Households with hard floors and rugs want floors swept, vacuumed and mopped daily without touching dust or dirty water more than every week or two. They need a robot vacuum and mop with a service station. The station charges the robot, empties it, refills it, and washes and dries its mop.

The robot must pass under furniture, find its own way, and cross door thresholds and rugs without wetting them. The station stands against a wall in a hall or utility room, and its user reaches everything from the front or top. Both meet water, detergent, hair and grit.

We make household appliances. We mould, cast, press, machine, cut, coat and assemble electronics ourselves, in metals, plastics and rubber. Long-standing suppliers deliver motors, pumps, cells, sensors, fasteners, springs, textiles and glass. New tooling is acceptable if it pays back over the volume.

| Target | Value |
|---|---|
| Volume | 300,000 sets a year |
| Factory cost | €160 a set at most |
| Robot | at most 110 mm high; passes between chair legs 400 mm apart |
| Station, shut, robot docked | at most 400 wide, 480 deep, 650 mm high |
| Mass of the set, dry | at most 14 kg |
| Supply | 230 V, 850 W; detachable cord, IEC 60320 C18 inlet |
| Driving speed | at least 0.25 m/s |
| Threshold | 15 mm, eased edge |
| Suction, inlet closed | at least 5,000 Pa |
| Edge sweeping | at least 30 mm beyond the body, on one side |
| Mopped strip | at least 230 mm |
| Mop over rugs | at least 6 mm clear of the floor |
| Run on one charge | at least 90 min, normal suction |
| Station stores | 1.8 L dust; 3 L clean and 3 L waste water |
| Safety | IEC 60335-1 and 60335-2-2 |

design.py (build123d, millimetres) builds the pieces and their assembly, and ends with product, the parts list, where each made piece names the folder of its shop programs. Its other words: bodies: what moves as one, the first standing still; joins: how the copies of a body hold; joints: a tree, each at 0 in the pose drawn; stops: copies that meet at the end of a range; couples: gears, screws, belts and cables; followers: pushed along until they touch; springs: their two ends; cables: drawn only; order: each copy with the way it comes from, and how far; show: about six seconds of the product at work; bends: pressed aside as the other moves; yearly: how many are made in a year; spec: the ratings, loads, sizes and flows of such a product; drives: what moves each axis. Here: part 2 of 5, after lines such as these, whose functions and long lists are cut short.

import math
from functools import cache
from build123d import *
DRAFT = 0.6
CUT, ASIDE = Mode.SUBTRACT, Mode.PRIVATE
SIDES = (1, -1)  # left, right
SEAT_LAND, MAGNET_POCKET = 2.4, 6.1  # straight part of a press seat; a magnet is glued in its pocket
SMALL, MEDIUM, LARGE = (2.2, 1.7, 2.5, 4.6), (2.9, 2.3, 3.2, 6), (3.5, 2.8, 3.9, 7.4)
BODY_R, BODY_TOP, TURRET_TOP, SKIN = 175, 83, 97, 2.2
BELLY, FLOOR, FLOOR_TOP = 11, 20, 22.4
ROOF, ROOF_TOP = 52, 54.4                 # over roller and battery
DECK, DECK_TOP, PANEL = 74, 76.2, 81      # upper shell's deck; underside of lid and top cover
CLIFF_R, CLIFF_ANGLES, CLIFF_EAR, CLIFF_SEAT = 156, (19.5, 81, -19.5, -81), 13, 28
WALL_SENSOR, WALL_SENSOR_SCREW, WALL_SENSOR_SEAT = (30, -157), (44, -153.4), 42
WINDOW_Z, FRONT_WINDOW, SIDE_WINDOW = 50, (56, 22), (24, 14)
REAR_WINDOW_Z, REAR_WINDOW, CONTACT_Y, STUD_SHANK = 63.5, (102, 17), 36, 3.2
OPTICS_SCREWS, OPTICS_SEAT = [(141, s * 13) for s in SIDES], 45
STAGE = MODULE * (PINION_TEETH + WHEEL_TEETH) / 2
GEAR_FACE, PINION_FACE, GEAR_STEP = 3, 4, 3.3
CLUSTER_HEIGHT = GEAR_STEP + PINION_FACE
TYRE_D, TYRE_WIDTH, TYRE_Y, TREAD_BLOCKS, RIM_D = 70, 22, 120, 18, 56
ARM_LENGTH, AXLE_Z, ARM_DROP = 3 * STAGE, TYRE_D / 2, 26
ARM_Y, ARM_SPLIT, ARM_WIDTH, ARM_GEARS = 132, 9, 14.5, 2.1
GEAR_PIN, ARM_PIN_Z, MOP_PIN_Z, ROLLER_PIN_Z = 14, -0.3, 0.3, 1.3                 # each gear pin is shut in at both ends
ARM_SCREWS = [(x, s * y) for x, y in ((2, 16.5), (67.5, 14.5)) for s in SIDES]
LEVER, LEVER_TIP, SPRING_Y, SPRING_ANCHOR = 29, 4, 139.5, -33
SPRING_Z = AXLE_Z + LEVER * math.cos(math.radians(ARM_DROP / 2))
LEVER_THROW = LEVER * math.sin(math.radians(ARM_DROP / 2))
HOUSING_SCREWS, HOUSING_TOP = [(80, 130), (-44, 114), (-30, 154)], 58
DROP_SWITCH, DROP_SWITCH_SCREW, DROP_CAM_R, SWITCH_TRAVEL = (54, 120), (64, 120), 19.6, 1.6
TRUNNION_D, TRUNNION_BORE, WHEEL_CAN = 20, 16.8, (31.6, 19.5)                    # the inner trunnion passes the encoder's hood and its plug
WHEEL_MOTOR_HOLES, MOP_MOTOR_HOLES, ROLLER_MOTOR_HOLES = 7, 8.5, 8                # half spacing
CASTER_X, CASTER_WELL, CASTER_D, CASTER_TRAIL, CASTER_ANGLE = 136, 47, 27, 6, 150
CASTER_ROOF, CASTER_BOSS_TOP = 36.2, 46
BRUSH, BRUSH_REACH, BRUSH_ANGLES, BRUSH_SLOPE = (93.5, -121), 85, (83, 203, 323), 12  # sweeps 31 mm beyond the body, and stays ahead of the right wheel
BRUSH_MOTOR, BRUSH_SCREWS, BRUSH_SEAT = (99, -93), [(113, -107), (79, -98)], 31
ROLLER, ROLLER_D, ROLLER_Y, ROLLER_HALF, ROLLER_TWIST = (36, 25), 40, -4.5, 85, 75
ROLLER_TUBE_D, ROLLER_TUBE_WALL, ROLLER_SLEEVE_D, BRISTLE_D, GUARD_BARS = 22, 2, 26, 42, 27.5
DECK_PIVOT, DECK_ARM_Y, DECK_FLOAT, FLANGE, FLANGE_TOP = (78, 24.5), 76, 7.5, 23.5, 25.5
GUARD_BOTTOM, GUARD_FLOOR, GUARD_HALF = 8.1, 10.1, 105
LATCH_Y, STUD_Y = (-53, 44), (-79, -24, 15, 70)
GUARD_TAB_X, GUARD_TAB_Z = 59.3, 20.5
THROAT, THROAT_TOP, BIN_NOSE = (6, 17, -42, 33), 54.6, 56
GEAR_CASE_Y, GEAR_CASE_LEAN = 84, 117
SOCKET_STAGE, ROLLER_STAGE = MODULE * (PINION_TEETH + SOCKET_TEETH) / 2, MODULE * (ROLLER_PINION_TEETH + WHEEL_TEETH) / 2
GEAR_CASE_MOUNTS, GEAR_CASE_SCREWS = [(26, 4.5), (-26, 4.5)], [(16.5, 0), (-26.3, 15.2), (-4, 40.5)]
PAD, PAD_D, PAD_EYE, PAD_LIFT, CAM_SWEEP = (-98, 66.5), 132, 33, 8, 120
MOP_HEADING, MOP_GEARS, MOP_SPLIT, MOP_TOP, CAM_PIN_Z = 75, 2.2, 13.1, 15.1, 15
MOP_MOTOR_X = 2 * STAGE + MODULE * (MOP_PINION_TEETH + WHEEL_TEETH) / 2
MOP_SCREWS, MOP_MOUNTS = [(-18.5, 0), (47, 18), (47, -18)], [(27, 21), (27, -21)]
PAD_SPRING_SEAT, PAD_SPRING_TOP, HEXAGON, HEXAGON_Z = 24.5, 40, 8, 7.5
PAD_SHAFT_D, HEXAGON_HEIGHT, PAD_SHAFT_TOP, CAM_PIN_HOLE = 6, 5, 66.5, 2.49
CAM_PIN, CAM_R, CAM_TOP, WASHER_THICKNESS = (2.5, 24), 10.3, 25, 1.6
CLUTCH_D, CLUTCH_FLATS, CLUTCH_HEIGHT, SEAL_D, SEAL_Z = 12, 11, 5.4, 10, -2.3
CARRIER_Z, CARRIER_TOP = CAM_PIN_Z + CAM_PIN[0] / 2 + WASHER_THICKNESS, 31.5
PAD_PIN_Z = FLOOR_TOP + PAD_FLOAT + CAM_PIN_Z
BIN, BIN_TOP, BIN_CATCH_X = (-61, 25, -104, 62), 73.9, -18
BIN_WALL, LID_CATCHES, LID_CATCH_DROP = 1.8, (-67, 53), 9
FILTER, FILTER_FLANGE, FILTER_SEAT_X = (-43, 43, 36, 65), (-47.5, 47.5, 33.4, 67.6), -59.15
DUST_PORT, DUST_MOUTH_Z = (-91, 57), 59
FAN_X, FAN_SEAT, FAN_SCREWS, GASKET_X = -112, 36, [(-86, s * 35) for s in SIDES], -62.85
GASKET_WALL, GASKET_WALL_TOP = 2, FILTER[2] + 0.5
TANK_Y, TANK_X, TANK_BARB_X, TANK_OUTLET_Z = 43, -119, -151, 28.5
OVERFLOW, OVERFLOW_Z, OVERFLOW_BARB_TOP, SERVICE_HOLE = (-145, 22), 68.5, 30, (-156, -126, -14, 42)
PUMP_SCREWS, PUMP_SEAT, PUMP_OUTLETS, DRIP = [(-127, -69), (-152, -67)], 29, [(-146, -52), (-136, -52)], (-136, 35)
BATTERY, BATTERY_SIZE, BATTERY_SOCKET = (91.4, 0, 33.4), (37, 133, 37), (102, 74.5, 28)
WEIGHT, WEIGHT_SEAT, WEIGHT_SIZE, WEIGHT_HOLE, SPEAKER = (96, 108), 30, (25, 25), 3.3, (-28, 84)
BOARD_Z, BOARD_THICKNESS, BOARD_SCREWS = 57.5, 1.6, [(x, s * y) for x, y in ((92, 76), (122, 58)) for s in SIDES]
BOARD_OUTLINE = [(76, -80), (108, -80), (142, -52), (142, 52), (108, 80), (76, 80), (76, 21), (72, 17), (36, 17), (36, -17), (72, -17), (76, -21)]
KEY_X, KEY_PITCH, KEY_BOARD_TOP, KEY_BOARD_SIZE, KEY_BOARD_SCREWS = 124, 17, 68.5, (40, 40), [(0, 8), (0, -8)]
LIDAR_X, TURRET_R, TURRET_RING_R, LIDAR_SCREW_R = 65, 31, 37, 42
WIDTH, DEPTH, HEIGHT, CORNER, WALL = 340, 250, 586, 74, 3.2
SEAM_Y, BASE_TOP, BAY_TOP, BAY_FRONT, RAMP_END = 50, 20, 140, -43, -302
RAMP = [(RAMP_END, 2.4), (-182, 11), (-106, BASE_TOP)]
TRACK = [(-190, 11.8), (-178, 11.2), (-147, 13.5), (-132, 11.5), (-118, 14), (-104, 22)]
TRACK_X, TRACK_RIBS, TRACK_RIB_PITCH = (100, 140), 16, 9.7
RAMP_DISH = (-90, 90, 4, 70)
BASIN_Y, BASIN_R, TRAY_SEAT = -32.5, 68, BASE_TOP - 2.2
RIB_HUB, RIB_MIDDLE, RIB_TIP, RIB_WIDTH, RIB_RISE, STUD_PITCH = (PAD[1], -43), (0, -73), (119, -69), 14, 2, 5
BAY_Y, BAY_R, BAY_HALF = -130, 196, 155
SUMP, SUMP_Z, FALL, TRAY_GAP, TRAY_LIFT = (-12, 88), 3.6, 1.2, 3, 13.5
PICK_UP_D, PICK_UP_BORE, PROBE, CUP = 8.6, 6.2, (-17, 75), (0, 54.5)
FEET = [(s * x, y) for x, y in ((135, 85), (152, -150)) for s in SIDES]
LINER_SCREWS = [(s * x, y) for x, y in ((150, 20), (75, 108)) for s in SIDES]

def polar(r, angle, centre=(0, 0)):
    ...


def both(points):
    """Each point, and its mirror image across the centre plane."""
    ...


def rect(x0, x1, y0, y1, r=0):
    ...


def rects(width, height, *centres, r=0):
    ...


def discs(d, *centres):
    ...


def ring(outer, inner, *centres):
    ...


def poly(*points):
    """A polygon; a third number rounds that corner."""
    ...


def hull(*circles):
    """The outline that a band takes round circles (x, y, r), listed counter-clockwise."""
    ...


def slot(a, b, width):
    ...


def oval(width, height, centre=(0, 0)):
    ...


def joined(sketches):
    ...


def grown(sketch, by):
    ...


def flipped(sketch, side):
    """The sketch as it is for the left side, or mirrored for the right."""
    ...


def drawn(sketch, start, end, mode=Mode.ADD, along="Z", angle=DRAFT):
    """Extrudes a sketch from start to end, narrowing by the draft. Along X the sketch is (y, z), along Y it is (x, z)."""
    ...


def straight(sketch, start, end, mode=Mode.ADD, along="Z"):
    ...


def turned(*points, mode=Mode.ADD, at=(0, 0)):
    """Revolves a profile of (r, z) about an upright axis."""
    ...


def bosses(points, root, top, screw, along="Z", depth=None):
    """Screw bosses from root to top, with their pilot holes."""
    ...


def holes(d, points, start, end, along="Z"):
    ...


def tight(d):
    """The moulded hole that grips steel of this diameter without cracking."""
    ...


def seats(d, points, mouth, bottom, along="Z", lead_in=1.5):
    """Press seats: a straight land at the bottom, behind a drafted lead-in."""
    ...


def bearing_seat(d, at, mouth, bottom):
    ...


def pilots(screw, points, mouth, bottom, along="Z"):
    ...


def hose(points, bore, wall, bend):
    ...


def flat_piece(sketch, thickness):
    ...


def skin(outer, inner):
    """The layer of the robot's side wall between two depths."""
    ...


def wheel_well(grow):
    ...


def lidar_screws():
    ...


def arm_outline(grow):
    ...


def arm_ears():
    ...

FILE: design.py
def wheel_arm(side):
    clusters, axle = [(STAGE, 0), (2 * STAGE, 0)], (ARM_LENGTH, 0)
    eye = polar(LEVER, side * (90 + ARM_DROP / 2))
    lever = hull((0, 0, LEVER_THROW + LEVER_TIP), (*eye, LEVER_TIP))
    with BuildPart() as part:
        drawn(arm_outline(1.7), 0, ARM_SPLIT)
        straight(lever, ARM_SPLIT - 3, ARM_SPLIT)
        add(drawn(grown(lever, 0.07), 0, ARM_SPLIT - 3, ASIDE) & drawn(discs(35.8), ARM_SPLIT - 3, 0, ASIDE))
        drawn((grown(lever, -1.6) & discs(32)) - arm_outline(1.7), ARM_SPLIT, 1.5, CUT)
        drawn(arm_ears(), 0, ARM_SPLIT)
        drawn(discs(35.6), 0, 1.5)
        drawn(ring(35.6, 32.2), 0, -21.5)  # motor cup
        drawn(discs(9, polar(DROP_CAM_R - 4.3, side * (90 + ARM_DROP))) - discs(33), ARM_SPLIT - 2.5, -17)  # cam of the wheel-drop switch
        drawn(discs(14.8, axle), 0, -11.5)
        drawn(arm_outline(0), ARM_SPLIT, 1.5, CUT)
        straight(discs(4.4, clusters[0]), 1, ARM_GEARS - 0.1)
        drawn(discs(4.6, clusters[1]), 1, ARM_GEARS + GEAR_STEP - 0.1)
        straight(discs(3.6, *clusters), 0.4, ARM_PIN_Z - 0.8)
        seats(2, clusters, 8, ARM_PIN_Z, lead_in=DRAFT)
        bearing_seat(11, axle, 2, -3.5)
        bearing_seat(11, axle, -12, -6.5)
        drawn(discs(8.6, axle), -3, -7, CUT, angle=1)
        holes(6.2, [(0, 0)], -1, 2)
        holes(2.2, both([(0, WHEEL_MOTOR_HOLES)]), -1, 2)
        pilots(SMALL, ARM_SCREWS, ARM_SPLIT, 2.5)
        holes(3, [eye], 0, ARM_SPLIT + 1)
    return part.part


def make_left_wheel_arm():
    return wheel_arm(1)


def make_right_wheel_arm():
    return wheel_arm(-1)


def make_arm_cover():
    clusters, ceiling = [(STAGE, 0), (2 * STAGE, 0)], ARM_WIDTH - 1.5
    with BuildPart() as part:
        drawn(arm_outline(1.6), ARM_SPLIT, ARM_WIDTH)
        straight(arm_ears(), ARM_SPLIT, ARM_SPLIT + 1.8)
        drawn(discs(8), ARM_WIDTH - 0.5, ARM_WIDTH + 3.2, angle=0.5)  # outer trunnion
        drawn(discs(12), ARM_WIDTH - 0.5, ARM_WIDTH + 0.5)
        drawn(arm_outline(0), ARM_SPLIT, ceiling, CUT)
        drawn(discs(4.6), ceiling - 1, ARM_WIDTH + 1.6, CUT)
        drawn(discs(4.6, clusters[0]), ceiling + 0.4, ARM_GEARS + CLUSTER_HEIGHT + 0.15)
        straight(discs(4.4, clusters[1]), ceiling + 0.4, ARM_GEARS + GEAR_STEP + CLUSTER_HEIGHT + 0.15)
        holes(2.04, clusters, ARM_SPLIT, ARM_PIN_Z + GEAR_PIN + 0.05)
        holes(SMALL[2], ARM_SCREWS, ARM_SPLIT - 1, ARM_SPLIT + 2)
    return part.part


def make_motor_cap():
    """Closes the motor cup; the encoder's hood and the lead pass through its trunnion."""
    bore, r = TRUNNION_BORE / 2, TRUNNION_D / 2
    with BuildPart() as part:
        turned((bore, -26.2), (r - 0.05, -26.2), (r, -23.7), (r + 2, -23.7), (r + 2, -23), (17.6, -23), (17.6, -21.5), (16.35, -21.5), (16.3, -19.7), (15, -19.7), (14.9, -21.6), (bore + 0.1, -21.6))
    return part.part


def hub_blank():
    return drawn(discs(RIM_D), TYRE_WIDTH / 2 - 0.5, 0.5 - TYRE_WIDTH / 2, ASIDE)


def make_wheel_hub():
    """Origin on the axle, in the middle of the tread."""
    half = TYRE_WIDTH / 2
    with BuildPart() as part:
        add(hub_blank())
        drawn(discs(RIM_D - 4), half - 0.5, 3.4 - half, CUT)
        drawn(discs(9), 3 - half, -0.5)
        straight(discs(6.8), -1, 0.5)
        drawn(joined([slot(polar(4, a), polar(26, a), 1.3) for a in range(0, 360, 60)]), 3 - half, -1)
        drawn(discs(46), -half, 1.5 - half, CUT, angle=30)
        for s in SIDES:
            seats(5, [(0, 0)], s * 6 - 4.5, -s * SEAT_LAND / 2 - 4.5, lead_in=DRAFT)
    return part.part


def make_tyre():
    """Moulded over the hub, with a lip round each edge of the rim."""
    half, pitch, bore = TYRE_WIDTH / 2, 360 / TREAD_BLOCKS, RIM_D / 2 - 0.9
    with BuildPart() as part:
        turned((bore, -half), (31.3, -half), (32.3, 1 - half), (32.5, 0), (32.3, half - 1), (31.3, half), (bore, half))
        crown = turned((30, -half), (33.6, -half), (34.8, 2 - half), (TYRE_D / 2, 0), (34.8, half - 2), (33.6, half), (30, half), mode=ASIDE)
        rows = [drawn(joined([Rot(Z=(k + (s > 0) / 2) * pitch) * poly((31, -4.6), (36, -3.6), (36, 3.6), (31, 4.6)) for k in range(TREAD_BLOCKS)]), 0, s * (half - 0.3), ASIDE, angle=2) for s in SIDES]
        add([row & crown for row in rows])
        add(hub_blank(), mode=CUT)
    return part.part


AXLE_PROFILE = [(0, -23), (3.7, -23), (4, -22.7), (4, -21.5), (2.5, -21.5), (2.5, 8), (2.15, 8.7), (2.15, 12.7), (0, 12.7)]


def make_axle():
    with BuildPart() as part:
        turned(*AXLE_PROFILE)
    return part.part


def wheel_housing(side):
    """Closes the well, caps the trunnions, and carries the spring's anchor and the lever's stops."""
    y = lambda *values: [side * v for v in values]
    hood = lambda grow: drawn(rect(-37 - grow, 37 + grow, *y(108 - grow, 133 + grow)), AXLE_Z, DECK, ASIDE) & straight(discs(2 * (36.6 + grow), (0, AXLE_Z)), *y(100, 140), ASIDE, "Y")
    with BuildPart() as part:
        drawn(flipped(wheel_well(2.1), side), AXLE_Z, HOUSING_TOP)
        add(hood(2))
        straight(flipped(joined([slot(p, q, 6.6) for p, q in zip(HOUSING_SCREWS, ((73, 127), (-37, 114), (-30, 147)))]), side), AXLE_Z, AXLE_Z + 2)
        drawn(rect(SPRING_ANCHOR - 5, SPRING_ANCHOR, *y(SPRING_Y - 1.5, SPRING_Y + 1.5)), HOUSING_TOP - 0.4, SPRING_Z + 4)
        bosses([(DROP_SWITCH_SCREW[0], side * DROP_SWITCH_SCREW[1])], HOUSING_TOP, HOUSING_TOP + 5, SMALL, depth=5.8)
        drawn(flipped(wheel_well(0), side), AXLE_Z, HOUSING_TOP - 2, CUT)
        add(hood(-0.1), mode=CUT)
        straight(discs(TRUNNION_D + 0.3, (ARM_LENGTH, AXLE_Z)), *y(104, 110), CUT, "Y")
        straight(discs(8.3, (ARM_LENGTH, AXLE_Z)), *y(146, 151), CUT, "Y")
        straight(rects(2 * (LEVER_THROW + LEVER_TIP) + 0.1, 4.4, (ARM_LENGTH, side * SPRING_Y)), HOUSING_TOP - 3, HOUSING_TOP + 1, CUT)
        holes(4, [(DROP_SWITCH[0], side * DROP_SWITCH[1])], HOUSING_TOP - 3, HOUSING_TOP + 1)
        holes(MEDIUM[2], [(x, side * v) for x, v in HOUSING_SCREWS], AXLE_Z - 1, AXLE_Z + 3)
        straight(discs(2, (SPRING_ANCHOR - 2.5, SPRING_Z)), *y(SPRING_Y - 2, SPRING_Y + 2), CUT, "Y")
    return part.part


def make_left_wheel_housing():
    return wheel_housing(1)


def make_right_wheel_housing():
    return wheel_housing(-1)


def can_motor(d, length, shaft, pilot, spacing, screw):
    """Front face on z = 0, shaft along +z."""
    with BuildPart() as part:
        turned((0, -length), (d / 2, -length, 1), (d / 2, 0, 0.8), (pilot / 2, 0), (pilot / 2, 1.4), (0, 1.4))
        holes(shaft + 0.06, [(0, 0)], 2, -14)
        holes(screw, both([(0, spacing)]), 0, -4)
    return part.part


def make_wheel_motor():
    """With the encoder's board, and the hood over its magnet."""
    d, length = WHEEL_CAN
    with BuildPart() as part:
        add(can_motor(d, length, 2, 6, WHEEL_MOTOR_HOLES, 2))
        turned((0, -length), (14, -length), (14, -length - 1.6), (7.5, -length - 1.6), (7.5, -length - 9.2, 1), (0, -length - 9.2))
    return part.part


def motor_shaft(d, length):
    with BuildPart() as part:
        straight(discs(d), -13.95, length)
    return part.part


def make_drop_switch():
    with BuildPart() as part:
        straight(rect(-6.4, 6.4, -2.9, 2.9), 0, 7)
        straight(slot((6, 0), (10, 0), 5.8), 5, 7)
        holes(2.46, [(0, 0)], -1, 3.05)
        holes(SMALL[2], [(10, 0)], 4, 8)
    return part.part


def make_switch_plunger():
    """Pressed in by the arm's cam."""
    tip = AXLE_Z + DROP_CAM_R + 0.03 - HOUSING_TOP
    with BuildPart() as part:
        turned((0, tip), (1.2, tip, 1.1), (1.2, 3), (0, 3))
    return part.part


# ---------------------------------------------------------------- caster: origin on the floor under the swivel
def make_caster_fork():
    centre = (-CASTER_TRAIL, CASTER_D / 2)
    hood = lambda grow: drawn(rect(centre[0] - 14.2 - grow, centre[0] + 14.2 + grow, -10.5 - grow, 10.5 + grow, 6 + grow), 16, 32, ASIDE) & straight(discs(2 * (14.6 + grow), centre), -20, 20, ASIDE, "Y")
    with BuildPart() as part:
        straight(discs(CASTER_WELL - 1.6), 16, 18)
        add(hood(1.8) & straight(discs(CASTER_WELL - 1.7), 0, 40, ASIDE))
        drawn(discs(8.4), 26, CASTER_ROOF - 0.05)
        for s in SIDES:
            add(straight(hull((*centre, 3.2), (centre[0], 17, 4)), s * 10.5, s * 14, ASIDE, "Y") & drawn(rect(-20, 20, s * 10.5, s * 14), 17.5, 0, ASIDE))
        add(hood(0), mode=CUT)
        seats(4, [(0, 0)], 40, 29.6, lead_in=DRAFT)
        holes(tight(3), [centre], -15, 15, "Y")
    return part.part


def make_caster_wheel():
    with BuildPart() as part:
        with BuildSketch(Plane.XZ):
            with BuildLine():
                ThreePointArc((11, -10), (CASTER_D / 2, 0), (11, 10))
                Polyline((11, 10), (9, 10), (8.8, 1.2), (3.6, 1.2), (3.5, 10.2), (1.68, 10.2), (1.57, 0), (1.68, -10.2), (3.5, -10.2), (3.6, -1.2), (8.8, -1.2), (9, -10), (11, -10))
            make_face()
        revolve(axis=Axis.Z)
    return part.part


STEM_PROFILE = [(0, -16), (2, -16), (2, 0), (3.5, 0), (3.5, 1.2), (3.2, 1.5), (0, 1.5)]


def make_caster_stem():
    with BuildPart() as part:
        turned(*STEM_PROFILE)
    return part.part


# ---------------------------------------------------------------- side brush: origin on the floor under its axis
def make_brush_gearmotor():
    motor, ears = (BRUSH_MOTOR[0] - BRUSH[0], BRUSH_MOTOR[1] - BRUSH[1]), [(x - BRUSH[0], y - BRUSH[1]) for x, y in BRUSH_SCREWS]
    with BuildPart() as part:
        straight(hull((0, 0, 12.5), (*motor, 13)), FLOOR_TOP, 35)
        straight(discs(24.4, motor), 35, 55)
        straight(discs(12), 15, FLOOR_TOP)
        straight(joined([slot((0, 0), ear, 6.4) for ear in ears]), BRUSH_SEAT, BRUSH_SEAT + 2)
        holes(MEDIUM[2], ears, FLOOR, 40)
        holes(7.1, [(0, 0)], 14, 30)
    return part.part


def make_brush_shaft():
    with BuildPart() as part:
        straight(discs(7), 13, 29.95)
        straight(rects(4.8, 4.8, (0, 0)), 7.6, 13)
        holes(SMALL[1], [(0, 0)], 7, 15)
    return part.part


def tuft_place(angle):
    return Rot(Z=angle) * Pos(13, 0, 7.4) * Rot(Y=BRUSH_SLOPE)


def make_side_brush():
    with BuildPart() as arm:
        drawn(poly((-2, -3.6), (23, -2.7), (23, 2.7), (-2, 3.6)), 1, -2.2, angle=14)
        straight(rect(10, 24, -1.5, 1.5), -0.8, 2, CUT)
    with BuildPart() as part:
        turned((0, 4), (8, 4), (14, 6.6), (14, 9.4), (5.6, 9.4), (5.5, 13), (0, 13))
        add([tuft_place(a) * arm.part for a in BRUSH_ANGLES])
        drawn(ring(22, 11.4), 9.5, 7.4, CUT)
        straight(rects(4.9, 4.9, (0, 0)), 14, 7.6, CUT)
        holes(4.8, [(0, 0)], 3, 6)
        holes(SMALL[2], [(0, 0)], 5, 8)
    return part.part


def make_brush_tuft():
    with BuildPart() as part:
        straight(poly((10.1, -1.47), (24, -1.47), (BRUSH_REACH - 12, -5), (BRUSH_REACH - 12, 5), (24, 1.47), (10.1, 1.47)), -0.78, 0.6)
        straight(rects(40, 0.4, *[(BRUSH_REACH - 8, y) for y in (-2.4, -0.8, 0.8, 2.4)]), -1, 1, CUT)
    return part.part


# ---------------------------------------------------------------- roller deck, in the robot's coordinates
def throat(grow, r=2):
    return rect(THROAT[0] - grow, THROAT[1] + grow, THROAT[2] - grow, THROAT[3] + grow, r)


def deck_mounts():
    return [(ROLLER[0] - x, ROLLER[1] + z) for x, z in GEAR_CASE_MOUNTS]


def deck_pilots():
    return drawn(discs(MEDIUM[1] + 0.1, *deck_mounts()), GEAR_CASE_Y + 0.5, GEAR_CASE_Y - 8.4, ASIDE, "Y", 0.5)


def make_roller_deck():
    (x, z), (pivot_x, pivot_z) = ROLLER, DECK_PIVOT
    with BuildPart() as part:
        straight(hull((x, z, 23.5), (x - 22.3, 13.5, 1), (x + 22.3, 13.5, 1)), -97.5, GEAR_CASE_Y, along="Y")
        straight(rect(0, 70, -99, -92), 0, FLANGE, CUT)
        straight(rect(9, 61.7, -97.5, GEAR_CASE_Y) + rects(13, 10, *both([(4, 75)])) + throat(2.2), FLANGE, FLANGE_TOP)
        drawn(throat(2), FLANGE_TOP - 1, THROAT_TOP)
        drawn(throat(2), FLANGE_TOP - 1, 12.5)
        for s in SIDES:
            straight(hull((60.5, pivot_z, 2.8), (pivot_x, pivot_z, 3)), s * (DECK_ARM_Y - 2), s * (DECK_ARM_Y + 2.2), along="Y")
            straight(discs(5, DECK_PIVOT), s * DECK_ARM_Y, s * (DECK_ARM_Y + 5.2), along="Y")
        for lug_x, lug_z in deck_mounts():
            lug = straight(hull((lug_x, lug_z, 3), (lug_x, FLANGE, 3.1)), GEAR_CASE_Y - 10, GEAR_CASE_Y, ASIDE, "Y")
            add(lug & drawn(rect(0, 70, GEAR_CASE_Y - 9.6, 90), FLANGE, 40, ASIDE))
        drawn(rects(3, 12, (x, -70), (x, 20)), z + 23, ROOF - 0.05)  # upper stops
        straight(rects(4, 13, *[(x + 25.52, y) for y in LATCH_Y]), FLANGE - 1, FLANGE_TOP + 1, CUT)
        for y in LATCH_Y:  # tabs on which the guard's front edge hangs
            straight(poly((GUARD_TAB_X - 1, GUARD_TAB_Z), (GUARD_TAB_X + 1.2, GUARD_TAB_Z), (GUARD_TAB_X + 1.2, GUARD_TAB_Z - 1), (GUARD_TAB_X - 1, GUARD_TAB_Z - 4.5)), y - 5, y + 5, along="Y")
        tunnel = straight(hull((x, z, 21.5), (x - 20.75, 5, 1), (x + 20.75, 5, 1)), -99, GEAR_CASE_Y, ASIDE, "Y")
        add(tunnel & drawn(rect(0, 70, -110, GEAR_CASE_Y - 1.8), 4, 50, ASIDE), mode=CUT)
        drawn(throat(0, 1), 12, THROAT_TOP + 1, CUT)
        holes(13, [ROLLER], GEAR_CASE_Y - 4, GEAR_CASE_Y + 1, "Y")
        add(deck_pilots(), mode=CUT)
    return part.part


def roller_train():
    """Cluster gear and motor in the gear case, whose origin is on the roller's axis, x to the rear, z outboard."""
    return polar(SOCKET_STAGE, GEAR_CASE_LEAN), polar(SOCKET_STAGE + ROLLER_STAGE, GEAR_CASE_LEAN)


def gear_case_outline(grow):
    cluster, motor = roller_train()
    return hull((0, 0, 13.3 + grow), (*cluster, 15.3 + grow), (*motor, 11.5 + grow), (*cluster, 15.3 + grow))


def gear_case_ears():
    return joined([slot(p, q, 4.8) for p, q in zip(GEAR_CASE_SCREWS, ((0, 0), *roller_train()))])


def roller_motor_screws():
    return [polar(ROLLER_MOTOR_HOLES, GEAR_CASE_LEAN + s * 90, roller_train()[1]) for s in SIDES]


def make_gear_case():
    cluster, motor = roller_train()
    with BuildPart() as part:
        drawn(gear_case_outline(1.65) + gear_case_ears(), 0, 14)
        straight(joined([slot(p, (0, 6), 7) for p in GEAR_CASE_MOUNTS]), 0, 2)
        drawn(gear_case_outline(0), 14, 2, CUT)
        drawn(discs(24) + slot((0, 0), cluster, 4.6), 1.6, 6)
        straight(discs(4.2, cluster), 5, 6.2)
        bearing_seat(21, (0, 0), 7, 1)
        holes(17.5, [(0, 0)], -1, 2)
        seats(2, [cluster], 7, 1, lead_in=DRAFT)
        holes(10.2, [motor], -1, 3)
        holes(2.7, roller_motor_screws(), -1, 3)
        holes(MEDIUM[2], GEAR_CASE_MOUNTS, -1, 3)
        pilots(SMALL, GEAR_CASE_SCREWS, 14, 7)
    return part.part


def make_gear_case_cover():
    cluster = roller_train()[0]
    with BuildPart() as part:
        straight(gear_case_outline(1.5) + gear_case_ears(), 14, 15.6)
        straight(discs(5, cluster), 13.7, 16.2)
        holes(2.04, [cluster], 13, ROLLER_PIN_Z + GEAR_PIN + 0.05)
        holes(SMALL[2], GEAR_CASE_SCREWS, 13, 16)
    return part.part


def chevrons(section, angles):
    """Rows that twist from the roller's middle to both ends, with gaps for the guard's bars."""
    rows = [Solid.extrude_linear_with_rotation((Rot(Z=a) * section).face(), (0, 0, 0), (0, 0, s * (ROLLER_HALF - 1)), s * ROLLER_TWIST) for a in angles for s in SIDES]
    gaps = [straight(ring(ROLLER_D + 4, 28.6), s * GUARD_BARS - 1.6, s * GUARD_BARS + 1.6, ASIDE) for s in SIDES]
    return rows, gaps


def make_roller_sleeve():
    vanes, gaps = chevrons(poly((12, -1.1), (ROLLER_D / 2, -0.6), (ROLLER_D / 2, 0.6), (12, 1.1)), (0, 120, 240))
    with BuildPart() as part:
        straight(ring(ROLLER_SLEEVE_D, ROLLER_TUBE_D), 0.5 - ROLLER_HALF, ROLLER_HALF - 0.5)
        add(vanes)
        add(gaps, mode=CUT)
    return part.part


def make_bristle_row():
    foot = ROLLER_SLEEVE_D / 2 + 0.03
    rows, gaps = chevrons((ring(BRISTLE_D, 2 * foot) & poly((10, -1.2), (22, -2.7), (22, 2.7), (10, 1.2))), (0,))
    with BuildPart() as part:
        add(rows)
        add(gaps, mode=CUT)
    return part.part


def make_roller_tube():
    with BuildPart() as part:
        straight(ring(ROLLER_TUBE_D, ROLLER_TUBE_D - 2 * ROLLER_TUBE_WALL), 0.5 - ROLLER_HALF, ROLLER_HALF - 0.5)
    return part.part


def roller_plug():
    """The part that both ends share: z = 0 on the tube's end, z outward."""
    turned((0, 1), (14, 1), (14, 0), (8.97, 0), (8.9, -7), (7.2, -7), (7.1, -1.2), (0, -1.2))


def make_drive_plug():
    with BuildPart() as part:
        roller_plug()
        drawn(rects(6.15, 6.15, (0, 0)), 0.5, 7)
        drawn(discs(3), -2, 5.4, CUT)
    return part.part


def make_idle_plug():
    with BuildPart() as part:
        roller_plug()
        drawn(discs(6.4), -1, -7)
        straight(discs(6.4), 0.5, 2.8)
        holes(tight(3), [(0, 0)], 3, -5.5)
    return part.part


def make_roller_cap():
    """Bearing and hair guard of the idle end; origin on the axis at its inner face, z outward, y up."""
    outline = lambda inset: discs(42.4 - 2 * inset) & rect(-30, 30, GUARD_FLOOR + 0.1 - ROLLER[1] + inset, 30)
    with BuildPart() as part:
        drawn(outline(0), 5.5, 0)
        drawn(outline(1.8) - discs(7), 5.5, 1.8, CUT)
        holes(3.12, [(0, 0)], -1, 6)
    return part.part


def guard_plan(inset):
    rear, front, half = 2 + inset, 61.7 - inset, GUARD_HALF - inset
    return poly((rear, -half, 10 - inset), (front, -half, 14 - inset), (front, half, 14 - inset), (rear, half, 10 - inset))


def guard_windows():
    return drawn(rects(11, 4, *[(y, GUARD_TAB_Z - 1.9) for y in LATCH_Y]), 63, GUARD_TAB_X, ASIDE, "X")


def make_roller_guard():
    """Hung on the deck's tabs at the front, and pushed home at the rear, where two ramped hooks let go at a pull of 25 N."""
    mouth = rect(20.9, 56, ROLLER_Y - ROLLER_HALF - 1.3, ROLLER_Y + ROLLER_HALF + 1.3) - rects(40, 1.6, *[(39, ROLLER_Y + s * GUARD_BARS) for s in SIDES])
    hook = poly((6.85, 9.6), (8.7, 9.6), (8.9, FLANGE_TOP), (9.8, FLANGE_TOP + 0.9), (9.8, FLANGE_TOP + 1.3), (8.4, FLANGE_TOP + 4), (7.2, FLANGE_TOP + 4))
    with BuildPart() as part:
        drawn(guard_plan(0), FLANGE - 0.05, 11)
        drawn(guard_plan(0.14), 11, GUARD_BOTTOM, angle=45)
        drawn(guard_plan(1.9), FLANGE, 11.4, CUT)
        drawn(guard_plan(2.03), 11.4, GUARD_FLOOR, CUT, angle=45)
        straight(rects(8, 5, *both([(61, DECK_ARM_Y)])), DECK_PIVOT[1] - 3.2, FLANGE, CUT)
        straight(mouth, GUARD_BOTTOM - 1, GUARD_FLOOR + 0.1, CUT)
        straight(rects(6, 7.5, *[(16.3, y) for y in STUD_Y]), GUARD_BOTTOM - 1, GUARD_FLOOR + 0.1, CUT)
        straight(joined([rect(3, 18, y - 15, y + 15, 2) - rect(2, 16.8, y - 13.8, y + 13.8) for y in LATCH_Y]), GUARD_BOTTOM - 1, GUARD_BOTTOM + 0.6, CUT)
        for y in LATCH_Y:
            add(straight(hook, y - 7, y + 7, ASIDE, "Y") & drawn(rect(0, 20, y - 6, y + 6), GUARD_FLOOR - 0.5, 30, ASIDE))
        straight(rects(6.6, 13, *[(12, y) for y in LATCH_Y]), GUARD_BOTTOM - 1, GUARD_FLOOR + 1, CUT)
        add(guard_windows(), mode=CUT)
        drawn(rect(24, 48, -99.3, -97.7) + rect(24, 27, -91.9, -90.9) + rect(45, 48, -91.9, -90.9), GUARD_FLOOR - 0.5, 12.4)  # ribs that hold the roller cap
    return part.part


def make_guard_seal():
    with BuildPart() as part:
        straight(rect(12.3, 18.8, -91, 82) + rect(THROAT[0] - 0.6, 13, THROAT[2] - 2, THROAT[3] + 2), GUARD_FLOOR, 12.5)  # also shuts the throat's foot
        straight(rects(6.7, 8.3, *[(16.3, y) for y in STUD_Y]), GUARD_BOTTOM, GUARD_FLOOR)
    return part.part


def make_guard_flaps():
    with BuildPart() as part:
        straight(rect(52.1, 58.2, ROLLER_Y - ROLLER_HALF, ROLLER_Y + ROLLER_HALF), GUARD_FLOOR, GUARD_FLOOR + 1.1)
        straight(rects(10, 1.6, *[(51, ROLLER_Y + k * GUARD_BARS) for k in range(-2, 3)]), GUARD_BOTTOM, 13, CUT)
    return part.part


def make_bellows():
    """A rolling seal, 0.6 thick, between the bin and the deck's throat, which sinks by 9 mm. Its lip bends against the bin."""
    fold, top = 46, BIN_NOSE + 0.3
    with BuildPart() as part:
        drawn(throat(5.9, 5.9), top, fold, angle=3)
        straight(throat(8.5, 8.5), ROOF_TOP, ROOF_TOP + 1)
        straight(throat(6.35, 6.35), ROOF, ROOF_TOP)  # sits in the roof like a grommet
        drawn(throat(5.3, 5.3), top, fold + 0.6, CUT, angle=3)
        drawn(throat(2.7, 2.7), fold, THROAT_TOP, angle=2.5)
        drawn(throat(2.1, 2.1), fold, THROAT_TOP, CUT, angle=2.5)
    return part.part


# ---------------------------------------------------------------- mop drives: origin on the chassis floor at the pad's axis, x to the motor
def mop_outline(grow):
    return slot((0, 0), (2 * STAGE, 0), 31 + 2 * grow) + hull((2 * STAGE, 0, 15.5 + grow), (MOP_MOTOR_X, 0, 11.5 + grow))


def mop_ears():
    return joined([slot((x, y), (min(max(x, 0), 2 * STAGE + 6), 0), 4.4) for x, y in MOP_SCREWS])


def make_mop_case():
    clusters = [(STAGE, 0), (2 * STAGE, 0)]
    with BuildPart() as part:
        drawn(mop_outline(1.6), MOP_SPLIT, 0)
        drawn(mop_ears(), MOP_SPLIT, 6)
        straight(discs(SEAL_D + 4), 0, SEAL_Z)
        drawn(mop_outline(0), MOP_SPLIT, 1.6, CUT)
        drawn(discs(10), 1, 4.6)
        drawn(ring(22, 18.8) & poly((1, 0), (-3, 14), (-14, 14), (-14, -14), (-3, -14)), 1, MOP_GEARS + 2 * GEAR_STEP - 0.05)  # thrust wall of the cam gear
        drawn(discs(4.6, clusters[0]), 1, MOP_GEARS + GEAR_STEP - 0.1)
        straight(discs(4.4, clusters[1]), 1, MOP_GEARS - 0.1)
        holes(tight(2), clusters, -1, 8)
        holes(tight(SEAL_D), [(0, 0)], SEAL_Z - 1, SEAL_Z + 2)
        holes(6.15, [(0, 0)], -3, 5)
        pilots(SMALL, MOP_SCREWS, MOP_SPLIT, 5)
    return part.part

def make_mop_cover():
    clusters, motor = [(STAGE, 0), (2 * STAGE, 0)], (MOP_MOTOR_X, 0)
    shoulder, roof = CAM_TOP + 0.6, PAD_SPRING_TOP
    with BuildPart() as part:
        straight(mop_outline(1.6) + mop_ears() + slot(*MOP_MOUNTS, 6.8), MOP_SPLIT, MOP_TOP)
        turned((0, MOP_SPLIT), (14, MOP_SPLIT), (13.85, shoulder + 1.8), (10.1, shoulder + 1.8), (9.95, roof + 2), (0, roof + 2))
        drawn(rects(7, 25.6, (0, 0)), shoulder + 1, roof + 2)
        turned((0, MOP_SPLIT - 1), (12.45, MOP_SPLIT - 1), (12.3, shoulder), (8.4, shoulder), (8.25, roof), (4.5, roof), (4.45, roof - 3), (3.08, roof - 3), (3.08, roof + 3), (0, roof + 3), mode=CUT)
        drawn(rects(3.5, 22.4, (0, 0)) - discs(14), shoulder - 0.5, roof, CUT)  # channels for the carrier's lugs
        drawn(discs(4.6, clusters[1]), MOP_SPLIT + 0.4, MOP_GEARS + CLUSTER_HEIGHT + 0.15)
        straight(discs(4.4, clusters[0]), MOP_SPLIT + 0.4, MOP_SPLIT - 0.15)
        holes(2.04, clusters, 8, MOP_PIN_Z + GEAR_PIN + 0.05)
        holes(6.6, [motor], MOP_SPLIT - 1, MOP_TOP + 1)
        holes(2.7, both([(MOP_MOTOR_X, MOP_MOTOR_HOLES)]), MOP_SPLIT - 1, MOP_TOP + 1)
        holes(SMALL[2], MOP_SCREWS, MOP_SPLIT - 1, MOP_TOP + 1)
        holes(MEDIUM[2], MOP_MOUNTS, MOP_SPLIT - 1, MOP_TOP + 1)
    return part.part


def hexagon(across):
    return poly(*[polar(across / math.sqrt(3), a) for a in range(0, 360, 60)])


PAD_SHANK = [(PAD_SHAFT_D / 2, HEXAGON_Z + HEXAGON_HEIGHT), (PAD_SHAFT_D / 2, PAD_SHAFT_TOP - 1), (PAD_SHAFT_D / 2 - 0.5, PAD_SHAFT_TOP)]


def make_pad_shaft():
    """Hardened above the cross hole, where the clutch's rollers run, and ground to h6. z from the pile's tips, as for disc and pad."""
    with BuildPart() as part:
        straight(hexagon(HEXAGON), HEXAGON_Z, HEXAGON_Z + HEXAGON_HEIGHT)
        turned((0, HEXAGON_Z + HEXAGON_HEIGHT), *PAD_SHANK, (0, PAD_SHAFT_TOP))
        holes(CAM_PIN_HOLE, [(0, PAD_PIN_Z)], -4, 4, "X")
    return part.part


def clutch_plan(d, flats):
    return discs(d) & rects(flats, d + 1, (0, 0))


def make_clutch():
    """Free while the pad mops; locks the shaft when the motor runs backward."""
    return flat_piece(clutch_plan(CLUTCH_D, CLUTCH_FLATS) - discs(PAD_SHAFT_D + 0.04), CLUTCH_HEIGHT)


def make_clutch_carrier():
    """Rises and sinks with the shaft; two lugs keep it from turning."""
    with BuildPart() as part:
        drawn(discs(16), CARRIER_TOP, CARRIER_Z)
        drawn(rects(2.9, 21.6, (0, 0)), CARRIER_TOP, CAM_TOP + 1)
        drawn(discs(CLUTCH_D + 0.5), CARRIER_TOP, PAD_SPRING_SEAT - 1, CUT)
        straight(clutch_plan(tight(CLUTCH_D), tight(CLUTCH_FLATS)), PAD_SPRING_SEAT, PAD_SPRING_SEAT - CLUTCH_HEIGHT, CUT)
        holes(PAD_SHAFT_D + 0.4, [(0, 0)], CARRIER_Z - 1, PAD_SPRING_SEAT)
    return part.part


def make_pad_disc():
    wedge = poly((0, 0), polar(70, -16), polar(70, 16))
    with BuildPart() as part:
        turned((0, 1.2), (PAD_EYE / 2 - 0.1, 1.2, 1), (PAD_EYE / 2, 6), (60, 6), (60, 8), (14.7, 8), (14.6, 3.2), (6.4, 3.2), (6.3, 12.8), (0, 12.8))
        straight(joined([Rot(Z=a) * (ring(110, 86) & wedge) for a in range(0, 360, 45)]), 5, 9, CUT)
        drawn(hexagon(HEXAGON + 0.3), 12.8, HEXAGON_Z, CUT)
        holes(MAGNET_POCKET, [(0, 0)], 8, HEXAGON_Z - 3)
    return part.part


def make_pad_cloth():
    return flat_piece(ring(PAD_D, PAD_EYE - 0.6), 2)


def make_pad_pile():
    """Chenille loops on their ground cloth."""
    tufts = [polar(r, 360 * (k + r % 2 / 2) / round(r * 1.15)) for r in range(19, 65, 5) for k in range(round(r * 1.15))]
    with BuildPart() as part:
        straight(ring(PAD_D + 0.4, PAD_EYE + 0.4), 2.5, 3.5)
    loop = flat_piece(discs(3.8), 2.5)
    return part.part + [Pos(*tuft) * loop for tuft in tufts]


# ---------------------------------------------------------------- air and water in the robot
def bin_body(inset):
    x0, x1, y0, y1 = BIN
    block = drawn(rect(x0 + inset, x1 - inset, y0 + inset, y1 - inset, 4.5 - inset), BIN_TOP, FLOOR_TOP + 0.1 + inset, ASIDE)
    return block - drawn(rect(-6.3 - inset, 40, -120, 80), FLOOR, BIN_NOSE + inset, ASIDE)  # the roller's hood keeps the bin against its gaskets


def bin_plan(inset):
    return rect(BIN[0] + inset, BIN[1] - inset, BIN[2] + inset, BIN[3] - inset, max(4.5 - inset, 1))


def lid_catches():
    return [(x, y) for x in BIN[:2] for y in LID_CATCHES]


def filter_flange(grow, tab):
    """Along X. A finger lifts it by the tab."""
    y0, y1, z0, z1 = FILTER_FLANGE
    return rect(y0 - grow, y1 + grow, z0 - grow, z1 + grow, 2) + oval(2 * tab, 12 + 2 * grow, (y0, (z0 + z1) / 2))


def bin_openings():
    rear = BIN[0] - 1
    return [straight(rect(*FILTER, 2), rear, BIN[0] + 4.5, ASIDE, "X") + straight(filter_flange(0.2, 12), rear, FILTER_SEAT_X, ASIDE, "X"),
            straight(oval(15, 23, DUST_PORT), rear, BIN[0] + 3, ASIDE, "X")]


def make_bin():
    with BuildPart() as part:
        add(bin_body(0))
        for s, y in ((-1, BIN[2]), (1, BIN[3])):  # barbs under the upper shell's deck, ramped both ways
            barb = [(y + s * out, BIN_TOP - down) for out, down in ((-1, 0), (0.3, 0), (1.1, 0.8), (1.1, 1.2), (-0.2, 4), (-1, 4))]
            straight(poly(*barb), BIN_CATCH_X - 5, BIN_CATCH_X + 5, along="X")
        for x, y in lid_catches():  # ledges for the lid
            drawn(rects(2.4, 8, (x, y)), BIN_TOP, BIN_TOP - LID_CATCH_DROP)
        add(bin_body(BIN_WALL), mode=CUT)
        drawn(rect(BIN[0] + 1, FILTER_SEAT_X + 1.9, FILTER_FLANGE[0] - 13.5, FILTER_FLANGE[1] + 2.5), FLOOR_TOP + 1, FILTER_FLANGE[3] + 2.4, angle=0.5)  # shoulder of the filter
        straight(throat(0, 1), BIN_NOSE - 1, BIN_NOSE + 2, CUT)
        add(bin_openings(), mode=CUT)
    return part.part


def make_bin_lid():
    """The bin is lifted by its grips. Two thumbs free the catches of one side, and it comes off."""
    grips = lambda grow: rects(34 + 2 * grow, 18 + 2 * grow, (-30, -50), (-30, 8), r=6 + grow)
    hook = BIN_TOP - LID_CATCH_DROP - 0.1
    with BuildPart() as part:
        straight(bin_plan(0) + rects(5.6, 10, *lid_catches()), BIN_TOP, BIN_TOP + 2)
        straight(bin_plan(3.4) - bin_plan(4.8), BIN_TOP + 0.5, BIN_TOP - 3.4)
        for (x, y), s in zip(lid_catches(), (-1, -1, 1, 1)):
            drawn(rect(x + s * 1.4, x + s * 2.8, y - 5, y + 5), BIN_TOP, hook - 6)
            straight(poly(*[(x + s * out, hook - down) for out, down in ((2, 0), (0.35, 0), (0.35, 0.6), (2, 3.6))]), y - 3, y + 3, along="Y")
            drawn(rect(x + s * 0.25, x + s * 1.55, y - 3.3, y + 3.3), hook, BIN_TOP + 3, CUT, angle=-DRAFT)
        drawn(grips(1.8), BIN_TOP + 0.5, BIN_TOP - 10)
        drawn(grips(0), BIN_TOP + 3, BIN_TOP - 8.2, CUT)
    return part.part


def make_bin_seal():
    """A band stretched round the lid's skirt, with a lip that bends against the bin."""
    with BuildPart() as part:
        straight(bin_plan(2.5) - bin_plan(3.5), 0, 3)
        straight(bin_plan(BIN_WALL - 0.25) - bin_plan(3), 0, 0.7)
    return part.part


def make_inlet_flap():
    """Glued along its rear edge; the air lifts it."""
    return flat_piece(rect(THROAT[0] - 5, THROAT[1] + 1.5, THROAT[2] - 3, THROAT[3] + 3, 2), 1)


def make_filter():
    """Its flange lies in the bin's wall; the fan duct's gasket and ribs back it."""
    y0, y1, z0, z1 = FILTER
    window = rect(y0 + 2, y1 - 2, z0 + 2, z1 - 2)
    with BuildPart() as part:
        straight(rect(y0 - 0.3, y1 + 0.3, z0 - 0.3, z1 + 0.3, 2.3) - window, FILTER_SEAT_X, BIN[0] + 12, along="X")
        straight(filter_flange(0, 7) - window, FILTER_SEAT_X - 1.6, FILTER_SEAT_X, along="X")
        folds = [(BIN[0] + (2 if k % 2 else 11), y0 + 1 + k * (y1 - y0 - 2) / 28) for k in range(29)]
        straight(poly(*folds, *[(x + 0.9, y) for x, y in folds[::-1]]), z0 + 1, z1 - 1)
    return part.part


def make_filter_gasket():
    return flat_piece(rect(-48, 48, 33, 72.5, 1) - rect(FILTER[0], FILTER[1], GASKET_WALL_TOP, FILTER[3], 2), 3)


def make_port_gasket():
    return flat_piece(oval(24, 32) - oval(15, 23), 3)


def make_dust_duct():
    with BuildPart() as part:
        drawn(oval(20.6, 28.6, DUST_PORT), -127, GASKET_X, along="X")
        add(drawn(oval(24.6, 32.6, DUST_PORT), -158, -126, ASIDE, "X") & skin(SKIN + 0.03, 80))
        drawn(oval(20.6, 28.6, DUST_PORT), -158, -128, CUT, "X")
        drawn(oval(16.6, 24.6, DUST_PORT), -129, GASKET_X + 1, CUT, "X")
    return part.part


def make_port_flap():
    """Glued along its top edge; the robot's fan draws it shut, and the station's opens it."""
    return flat_piece(oval(19.4, 27.4), 1)


def make_fan_duct():
    low = lambda inset: hull((FAN_X, 0, 35 - inset), (-84, -35, 8 - inset), (-72, -35, 8 - inset), (-72, 35, 8 - inset), (-84, 35, 8 - inset))
    with BuildPart() as part:
        drawn(low(0), FLOOR_TOP, FAN_SEAT)
        drawn(rect(-78, GASKET_X + 3, -48.5, 48.5), FLOOR_TOP, 72.5)
        drawn(low(2), FLOOR_TOP, FAN_SEAT - 2, CUT)
        drawn(rect(-76, 0, -46.5, 46.5), FLOOR_TOP, 70.5, CUT)
        drawn(rect(GASKET_X - GASKET_WALL, GASKET_X + 3, -47.5, 47.5), FLOOR_TOP, GASKET_WALL_TOP)  # backs the gasket's lower run
        straight(rect(GASKET_X, 0, -60, 60), FLOOR, DECK, CUT)
        drawn(rect(-76.6, GASKET_X, -16, -14) + rect(-76.6, GASKET_X, 14, 16), 71, FAN_SEAT - 2, angle=0.5)  # ribs behind the filter
        holes(32, [(FAN_X, 0)], FAN_SEAT - 3, FAN_SEAT + 1)
        holes(MEDIUM[2], FAN_SCREWS, FAN_SEAT - 3, FAN_SEAT + 1)
    return part.part


def make_fan_gasket():
    return flat_piece(ring(52, 33), 2)


def make_fan():
    centre, bottom = (FAN_X, 0), FAN_SEAT + 1.5
    with BuildPart() as part:
        straight(discs(66, centre) + rect(-147, FAN_X, -32, -11), bottom, 60)
        straight(discs(36, centre), 60, 65)
        straight(joined([slot(polar(30, s * 53, centre), p, 7) for s, p in zip(SIDES, FAN_SCREWS)]), FAN_SEAT, FAN_SEAT + 2)
        straight(discs(62, centre) + rect(-148, FAN_X, -30, -13), bottom + 2, 58, CUT)
        holes(30, [centre], FAN_SEAT, bottom + 3)
        holes(3.06, [centre], 57, 64)
        holes(MEDIUM[2], FAN_SCREWS, FAN_SEAT - 1, FAN_SEAT + 3)
    return part.part


def make_impeller():
    with BuildPart() as part:
        straight(discs(50), 55, 56.5)
        straight(discs(3), 55, 63.95)
        straight(joined([slot(polar(11, a), polar(24, a + 40), 1.2) for a in range(0, 360, 40)]), 42, 55)
    return part.part


def tank_body(inset):
    section = rect(-170, TANK_X - inset, FLOOR_TOP + 0.05 + inset, DECK - 0.1 - inset, 3.5 - inset)
    return drawn(section, TANK_Y, 103 - inset, ASIDE, "Y", 0.5) & straight(discs(2 * (163 - inset)), FLOOR, DECK, ASIDE)


def make_water_tank():
    with BuildPart() as part:
        add(tank_body(0))
        add(tank_body(1.6), mode=CUT)
    return part.part


def make_water_tank_lid():
    barbs = [(TANK_BARB_X, TANK_OUTLET_Z), (TANK_BARB_X, REAR_WINDOW_Z)]
    plan = lambda inset: rect(-157.2 + inset, TANK_X - inset, FLOOR_TOP + 0.05 + inset, DECK - 0.1 - inset, max(3.5 - inset, 0.6))
    with BuildPart() as part:
        straight(plan(0), TANK_Y - 2, TANK_Y, along="Y")
        straight(plan(2.2) - plan(3.4), TANK_Y - 0.5, TANK_Y + 1.5, along="Y")
        drawn(discs(3.5, *barbs), TANK_Y - 1, TANK_Y - 9, along="Y")
        holes(1.6, barbs, TANK_Y - 10, TANK_Y + 0.1, "Y")
        drawn(discs(4.5, (OVERFLOW[0], OVERFLOW_Z)), TANK_Y - 1, TANK_Y - 9, along="Y")
        drawn(discs(2.8, (OVERFLOW[0], OVERFLOW_Z)), TANK_Y + 0.1, TANK_Y - 10, CUT, "Y")
    return part.part


def make_dosing_pump():
    with BuildPart() as part:
        straight(rect(-156, -124, -62, -44, 4), FLOOR_TOP, 44)
        straight(discs(14, (-139.5, 36)), -62, -76, along="Y")
        straight(joined([slot(p, (p[0], -60), 5) for p in PUMP_SCREWS]), PUMP_SEAT, PUMP_SEAT + 2)
        straight(ring(3.4, 1.6, *PUMP_OUTLETS), 44, 50)
        straight(ring(3.4, 1.6, (TANK_BARB_X, TANK_OUTLET_Z)), -44, -38, along="Y")
        holes(SMALL[2], PUMP_SCREWS, FLOOR, 33)
    return part.part


def make_refill_valve():
    with BuildPart() as part:
        turned((2.2, 0), (3.5, 0), (3.5, 7), (1.7, 7), (1.7, 12), (0.8, 12), (0.8, 5), (2.2, 5))
    return part.part


def make_refill_hose():
    return hose([(-165.5, 0, REAR_WINDOW_Z), (TANK_BARB_X, 0, REAR_WINDOW_Z), (TANK_BARB_X, TANK_Y - 3, REAR_WINDOW_Z)], 3, 1, 7)


def make_supply_hose():
    return hose([(TANK_BARB_X, TANK_Y - 3, TANK_OUTLET_Z), (TANK_BARB_X, -43.5, TANK_OUTLET_Z)], 3, 1, 7)


def make_overflow_hose():
    """Vents the tank, and leads what the station overfills down into its wash tray."""
    return hose([(OVERFLOW[0], TANK_Y - 3, OVERFLOW_Z), (*OVERFLOW, OVERFLOW_Z), (*OVERFLOW, OVERFLOW_BARB_TOP - 6)], 4, 1, 12)


def make_overflow_valve():
    """Pushed into the overflow hose. Its slit is shut at rest, so the robot can be turned over with water in it."""
    with BuildPart() as part:
        turned((1.4, 0), (2.15, 0), (2.15, 6), (1.4, 6), (1.4, 3.4), (0, 3.4), (0, 2.6), (1.4, 2.6))
    return part.part


def drip_hose(side, height):
    outlet, nozzle = PUMP_OUTLETS[side < 0], (DRIP[0], side * DRIP[1])
    return hose([(*outlet, 44.5), (*outlet, height), (*nozzle, height), (*nozzle, 24)], 3, 1, 7)


# ---------------------------------------------------------------- the robot's bought electrics, boards and ballast
def make_lidar():
    screws = [(x - LIDAR_X, y) for x, y in lidar_screws()]
    with BuildPart() as part:
        straight(discs(66) + joined([slot((0, 0), p, 7) for p in screws]) + slot((0, 0), (-7, -47), 24), 67, DECK)
        straight(discs(23, (-7, -47)), 56, 67)  # belt motor
        holes(20.1, [(0, 0)], DECK, 68.5)
        holes(SMALL[1], screws, DECK, 68)
    return part.part


def make_lidar_head():
    with BuildPart() as part:
        turned((0, 68.55), (10, 68.55), (10, 74.5), (26, 74.5), (26, 93.5, 1.5), (0, 93.5))
        holes(7, [(-8, 87), (9, 87)], 27, 21, "X")
    return part.part


def make_cliff_sensor():
    with BuildPart() as part:
        straight(oval(17, 7), 14.6, CLIFF_SEAT + 4)
        straight(slot((5, 0), (CLIFF_EAR, 0), 5), CLIFF_SEAT, CLIFF_SEAT + 2)
        holes(4.4, [(-4, 0), (4, 0)], 14, 15.6)
        holes(SMALL[2], [(CLIFF_EAR, 0)], FLOOR, 35)
    return part.part


def make_wall_sensor():
    x, y = WALL_SENSOR
    with BuildPart() as part:
        straight(rect(x - 10, x + 10, y - 5, y + 5, 1), WALL_SENSOR_SEAT, 56)
        straight(slot(WALL_SENSOR, WALL_SENSOR_SCREW, 5.4), WALL_SENSOR_SEAT, WALL_SENSOR_SEAT + 2)
        holes(5, [(x - 4, WINDOW_Z), (x + 4, WINDOW_Z)], y - 6, y - 4, "Y")
        holes(SMALL[2], [WALL_SENSOR_SCREW], 40, 50)
    return part.part


def make_obstacle_module():
    with BuildPart() as part:
        straight(rect(146, 160, -25, 25, 2), OPTICS_SEAT, 56)
        straight(rect(137.5, 147, -17, 17, 2) - discs(10, (CASTER_X, 0)), OPTICS_SEAT, OPTICS_SEAT + 2)
        holes(6, [(y, WINDOW_Z + 0.5) for y in (-18, 0, 18)], 161, 158.5, "X")
        holes(SMALL[2], OPTICS_SCREWS, 40, 50)
    return part.part


def make_bumper_sensor():
    """Origin on its screw. The strip's lug enters between the prongs, and cuts the beam after 2.5 mm of its 4."""
    with BuildPart() as part:
        straight(rect(-3.5, 22.5, -6.4, 6.4, 1), 0, 2)
        straight(rects(8, 2.8, *both([(22.5, 5)])), 0, 9)
        holes(SMALL[2], [(0, 0)], -1, 3)
    return part.part


def make_dock_receiver():
    with BuildPart() as part:
        add(straight(rects(12, 10, (-18, REAR_WINDOW_Z)), -175, -164, ASIDE, "X") & skin(SKIN + 1.43, 30))
    return part.part


def make_speaker():
    with BuildPart() as part:
        turned((0, 0), (14.08, 0), (14.08, 6), (12.5, 6), (4, 4), (0, 4.6))
    return part.part


def make_battery():
    with BuildPart() as part:
        straight(rects(BATTERY_SIZE[0], BATTERY_SIZE[2], (0, 0), r=8), -BATTERY_SIZE[1] / 2, BATTERY_SIZE[1] / 2, along="Y")
        straight(rects(10, 8, (BATTERY_SOCKET[0] - BATTERY[0], BATTERY_SOCKET[2] - BATTERY[2])), 0, BATTERY_SOCKET[1], along="Y")
    return part.part


def make_counterweight():
    return flat_piece(ring(WEIGHT_SIZE[0], WEIGHT_HOLE), WEIGHT_SIZE[1])


def make_main_board():
    return flat_piece(poly(*BOARD_OUTLINE) - discs(3.2, *BOARD_SCREWS), BOARD_THICKNESS)


def make_key_board():
    return flat_piece(rects(*KEY_BOARD_SIZE, (0, 0)) - discs(2.7, *KEY_BOARD_SCREWS), BOARD_THICKNESS)


# ---------------------------------------------------------------- station: base and bay
def tower_plan(inset, front=-DEPTH / 2, radius=CORNER):
    """Widest at the seam, so that shell and rear panel leave their moulds."""
    x, y, r = WIDTH / 2 - inset, DEPTH / 2 - inset, CORNER - inset
    half = [(x - 1.6, front + inset, radius - inset), (x, SEAM_Y), (x - 0.7, y, r)]
    return poly(*half, *[(-p[0], *p[1:]) for p in half[::-1]])


def tower_wall(outer, inner, bottom, top):
    return straight(tower_plan(outer) - tower_plan(inner), bottom, top, ASIDE)


def tray_plan():
    half = [(165, -105, 14), (165, -80, 16), (149, -52, 30), (149, 80)]
    return poly(*half, *[(-p[0], *p[1:]) for p in half[::-1]]) & discs(2 * BAY_R - 1.6, (0, BAY_Y))


def basin(grow):
    return slot((-PAD[1], BASIN_Y), (PAD[1], BASIN_Y), 2 * (BASIN_R + grow))


def drain(grow):
    """The base's own basin under the tray, which narrows toward the sump."""
    return hull((-PAD[1], BASIN_Y, BASIN_R + 2.6 + grow), (PAD[1], BASIN_Y, BASIN_R + 2.6 + grow), (*SUMP, 9 + grow))


def over_floor(rise):
    """All that lies over a floor which falls toward the sump."""
    return Pos(*SUMP, SUMP_Z + rise) * Rot(X=-FALL) * straight(rects(400, 440, (0, 0)), 0, 40, ASIDE)


def height_on(profile, y):
    (a, low), (b, high) = next(pair for pair in zip(profile, profile[1:]) if y <= pair[1][0])
    return low + (high - low) * (y - a) / (b - a)


def make_station_base():
    def under_ramp(drop):
        return straight(poly(*[(y, z - drop) for y, z in RAMP], (130, BASE_TOP - drop), (130, -5), (RAMP_END, -5)), -175, 175, ASIDE, "X")

    def over_tracks(drop):
        tracks = joined([rect(s * (TRACK_X[0] - drop), s * (TRACK_X[1] + drop), TRACK[0][0], -108.5 + drop) for s in SIDES])
        return drawn(tracks, BASE_TOP + 1, 6, ASIDE, angle=15) & straight(poly(*[(y, z - drop) for y, z in TRACK], (TRACK[-1][0], 30), (TRACK[0][0], 30)), -175, 175, ASIDE, "X")

    rib_ys = [RAMP_END + 10 + k * TRACK_RIB_PITCH for k in range(TRACK_RIBS)]
    upper_slope = math.degrees(math.atan2(RAMP[2][1] - RAMP[1][1], RAMP[2][0] - RAMP[1][0]))
    with BuildPart() as room:
        add(drawn(tower_plan(WALL, RAMP_END, 35), 0, BASE_TOP, ASIDE) & under_ramp(WALL))
        add(over_tracks(WALL), mode=CUT)
        drawn(grown(tray_plan(), 2.9), BASE_TOP, TRAY_SEAT - WALL, CUT)
        add(drawn(drain(2.4), BASE_TOP, -1, ASIDE) & over_floor(-WALL), mode=CUT)
        drawn(rects(2.2, 160, *[(x, -182) for x in range(-120, 121, 30)]) + rects(2.2, 62, *[(x, 93) for x in (-45, 0, 45)]), BASE_TOP, -1, CUT)
        drawn(ring(11, 5, *FEET), BASE_TOP, 3.03, CUT)
    with BuildPart() as part:
        add(drawn(tower_plan(0, RAMP_END, 35), 0, BASE_TOP + 1, ASIDE) & under_ramp(0))
        add(room.part, mode=CUT)
        add(over_tracks(0), mode=CUT)
        drawn(grown(tray_plan(), 0.5), BASE_TOP + 1, TRAY_SEAT, CUT)
        add(drawn(drain(0), BASE_TOP + 1, 0, ASIDE) & over_floor(0), mode=CUT)
        add(Pos(0, *RAMP[1]) * Rot(X=upper_slope) * drawn(rect(*RAMP_DISH, 14), 0.2, -0.9, ASIDE, angle=78), mode=CUT)
        drawn(rects(50, 10, (-117, RAMP_END), (117, RAMP_END)), 2.2, 5, CUT, angle=-15)  # lead-ins for the wheels
        levels = [height_on(RAMP if y < TRACK[1][0] else TRACK, y) for y in rib_ys]
        add([drawn(rects(26, 2.2, (-117, y), (117, y)), z - 0.6, z + 1, ASIDE, angle=15) for y, z in zip(rib_ys, levels)])
        drawn(discs(LARGE[3] + 0.2, *LINER_SCREWS), BASE_TOP - 1, BASE_TOP - 13.5)
        drawn(discs(LARGE[1] + 0.1, *LINER_SCREWS), BASE_TOP, BASE_TOP - 11.8, CUT, angle=0.5)
    return part.part


def along_rib(a, b, distance, aside):
    heading = math.degrees(math.atan2(b[1] - a[1], b[0] - a[0]))
    return polar(aside, heading + 90, polar(distance, heading, a))


def make_wash_tray():
    """A washboard that is lifted out by its ribs. Fresh water falls into the cup and runs down a channel under each pad;
    the slots strain what the studs scrub out, and drain it into the base."""
    mirrored = lambda points: [(s * x, y) for s in SIDES for x, y in points]
    runs = lambda pairs, width: joined([slot((s * a[0], a[1]), (s * b[0], b[1]), width) for s in SIDES for a, b in pairs])
    front, rear = [(RIB_MIDDLE, RIB_HUB), (RIB_HUB, RIB_TIP)], (RIB_HUB, CUP)
    ribs = lambda width: runs([*front, rear], width) + slot(RIB_MIDDLE, (0, BASIN_Y - BASIN_R), width + 1)
    channel = lambda grow: runs([(along_rib(*rear, 14, 0), CUP)], 6 + 2 * grow) + discs(14 + 2 * grow, CUP)
    studs = [along_rib(a, b, d + (row == 0) * STUD_PITCH / 2, 4.2 * row) for a, b in front for row in (-1, 0, 1) for d in range(STUD_PITCH, int(math.dist(a, b)) - 4, STUD_PITCH)]
    foot = RIB_WIDTH / 2 + 1.3
    slots = [(along_rib(a, b, start, aside), along_rib(a, b, end, aside)) for (a, b), start, end, aside in
             ((front[0], 14, 64, -foot), (front[1], 9, 48, -foot), (rear, 52, 90, foot))] + [((30, BASIN_Y + BASIN_R - 2), (PAD[1], BASIN_Y + BASIN_R - 2))]
    edge = BASIN_Y + BASIN_R + 2.5
    crest = Pos(0, edge, BASE_TOP) * Rot(X=RIB_RISE) * Pos(0, -edge)  # the ribs lean as the docked pads do
    over_crest = lambda drop: crest * straight(rects(400, 400, (0, 0)), -drop, 20, ASIDE)
    with BuildPart() as part:
        straight(tray_plan(), TRAY_SEAT, BASE_TOP)
        add(drawn(basin(2), BASE_TOP, 0, ASIDE, angle=1) & over_floor(TRAY_GAP))
        add(drawn(basin(0), BASE_TOP, 0, ASIDE, angle=1) & over_floor(TRAY_GAP + 2), mode=CUT)
        add((drawn(ribs(RIB_WIDTH + 0.6) & basin(1), 6, BASE_TOP, ASIDE, angle=2) & over_floor(TRAY_GAP + 1)) - over_crest(0))
        add(drawn(ribs(RIB_WIDTH - 3.4) & basin(-0.6), 6, BASE_TOP, ASIDE, angle=2) - over_crest(2), mode=CUT)
        add(crest * drawn(discs(2.9, *mirrored(studs)), -0.2, 1.8, ASIDE, angle=12))
        add(crest * drawn(channel(1.7) - channel(0), -1.2, 2.2, ASIDE, angle=5))
        straight(runs(slots, 1.6), 0, BASE_TOP, CUT)
    return part.part


def bay_plan(grow):
    return (discs(2 * (BAY_R + grow), (0, BAY_Y)) & rect(-BAY_HALF - grow, BAY_HALF + grow, -135, 80)) + rect(-180, 180, -140, BAY_FRONT + grow)


def bay():
    return drawn(bay_plan(0), BASE_TOP - 1, BAY_TOP, ASIDE)
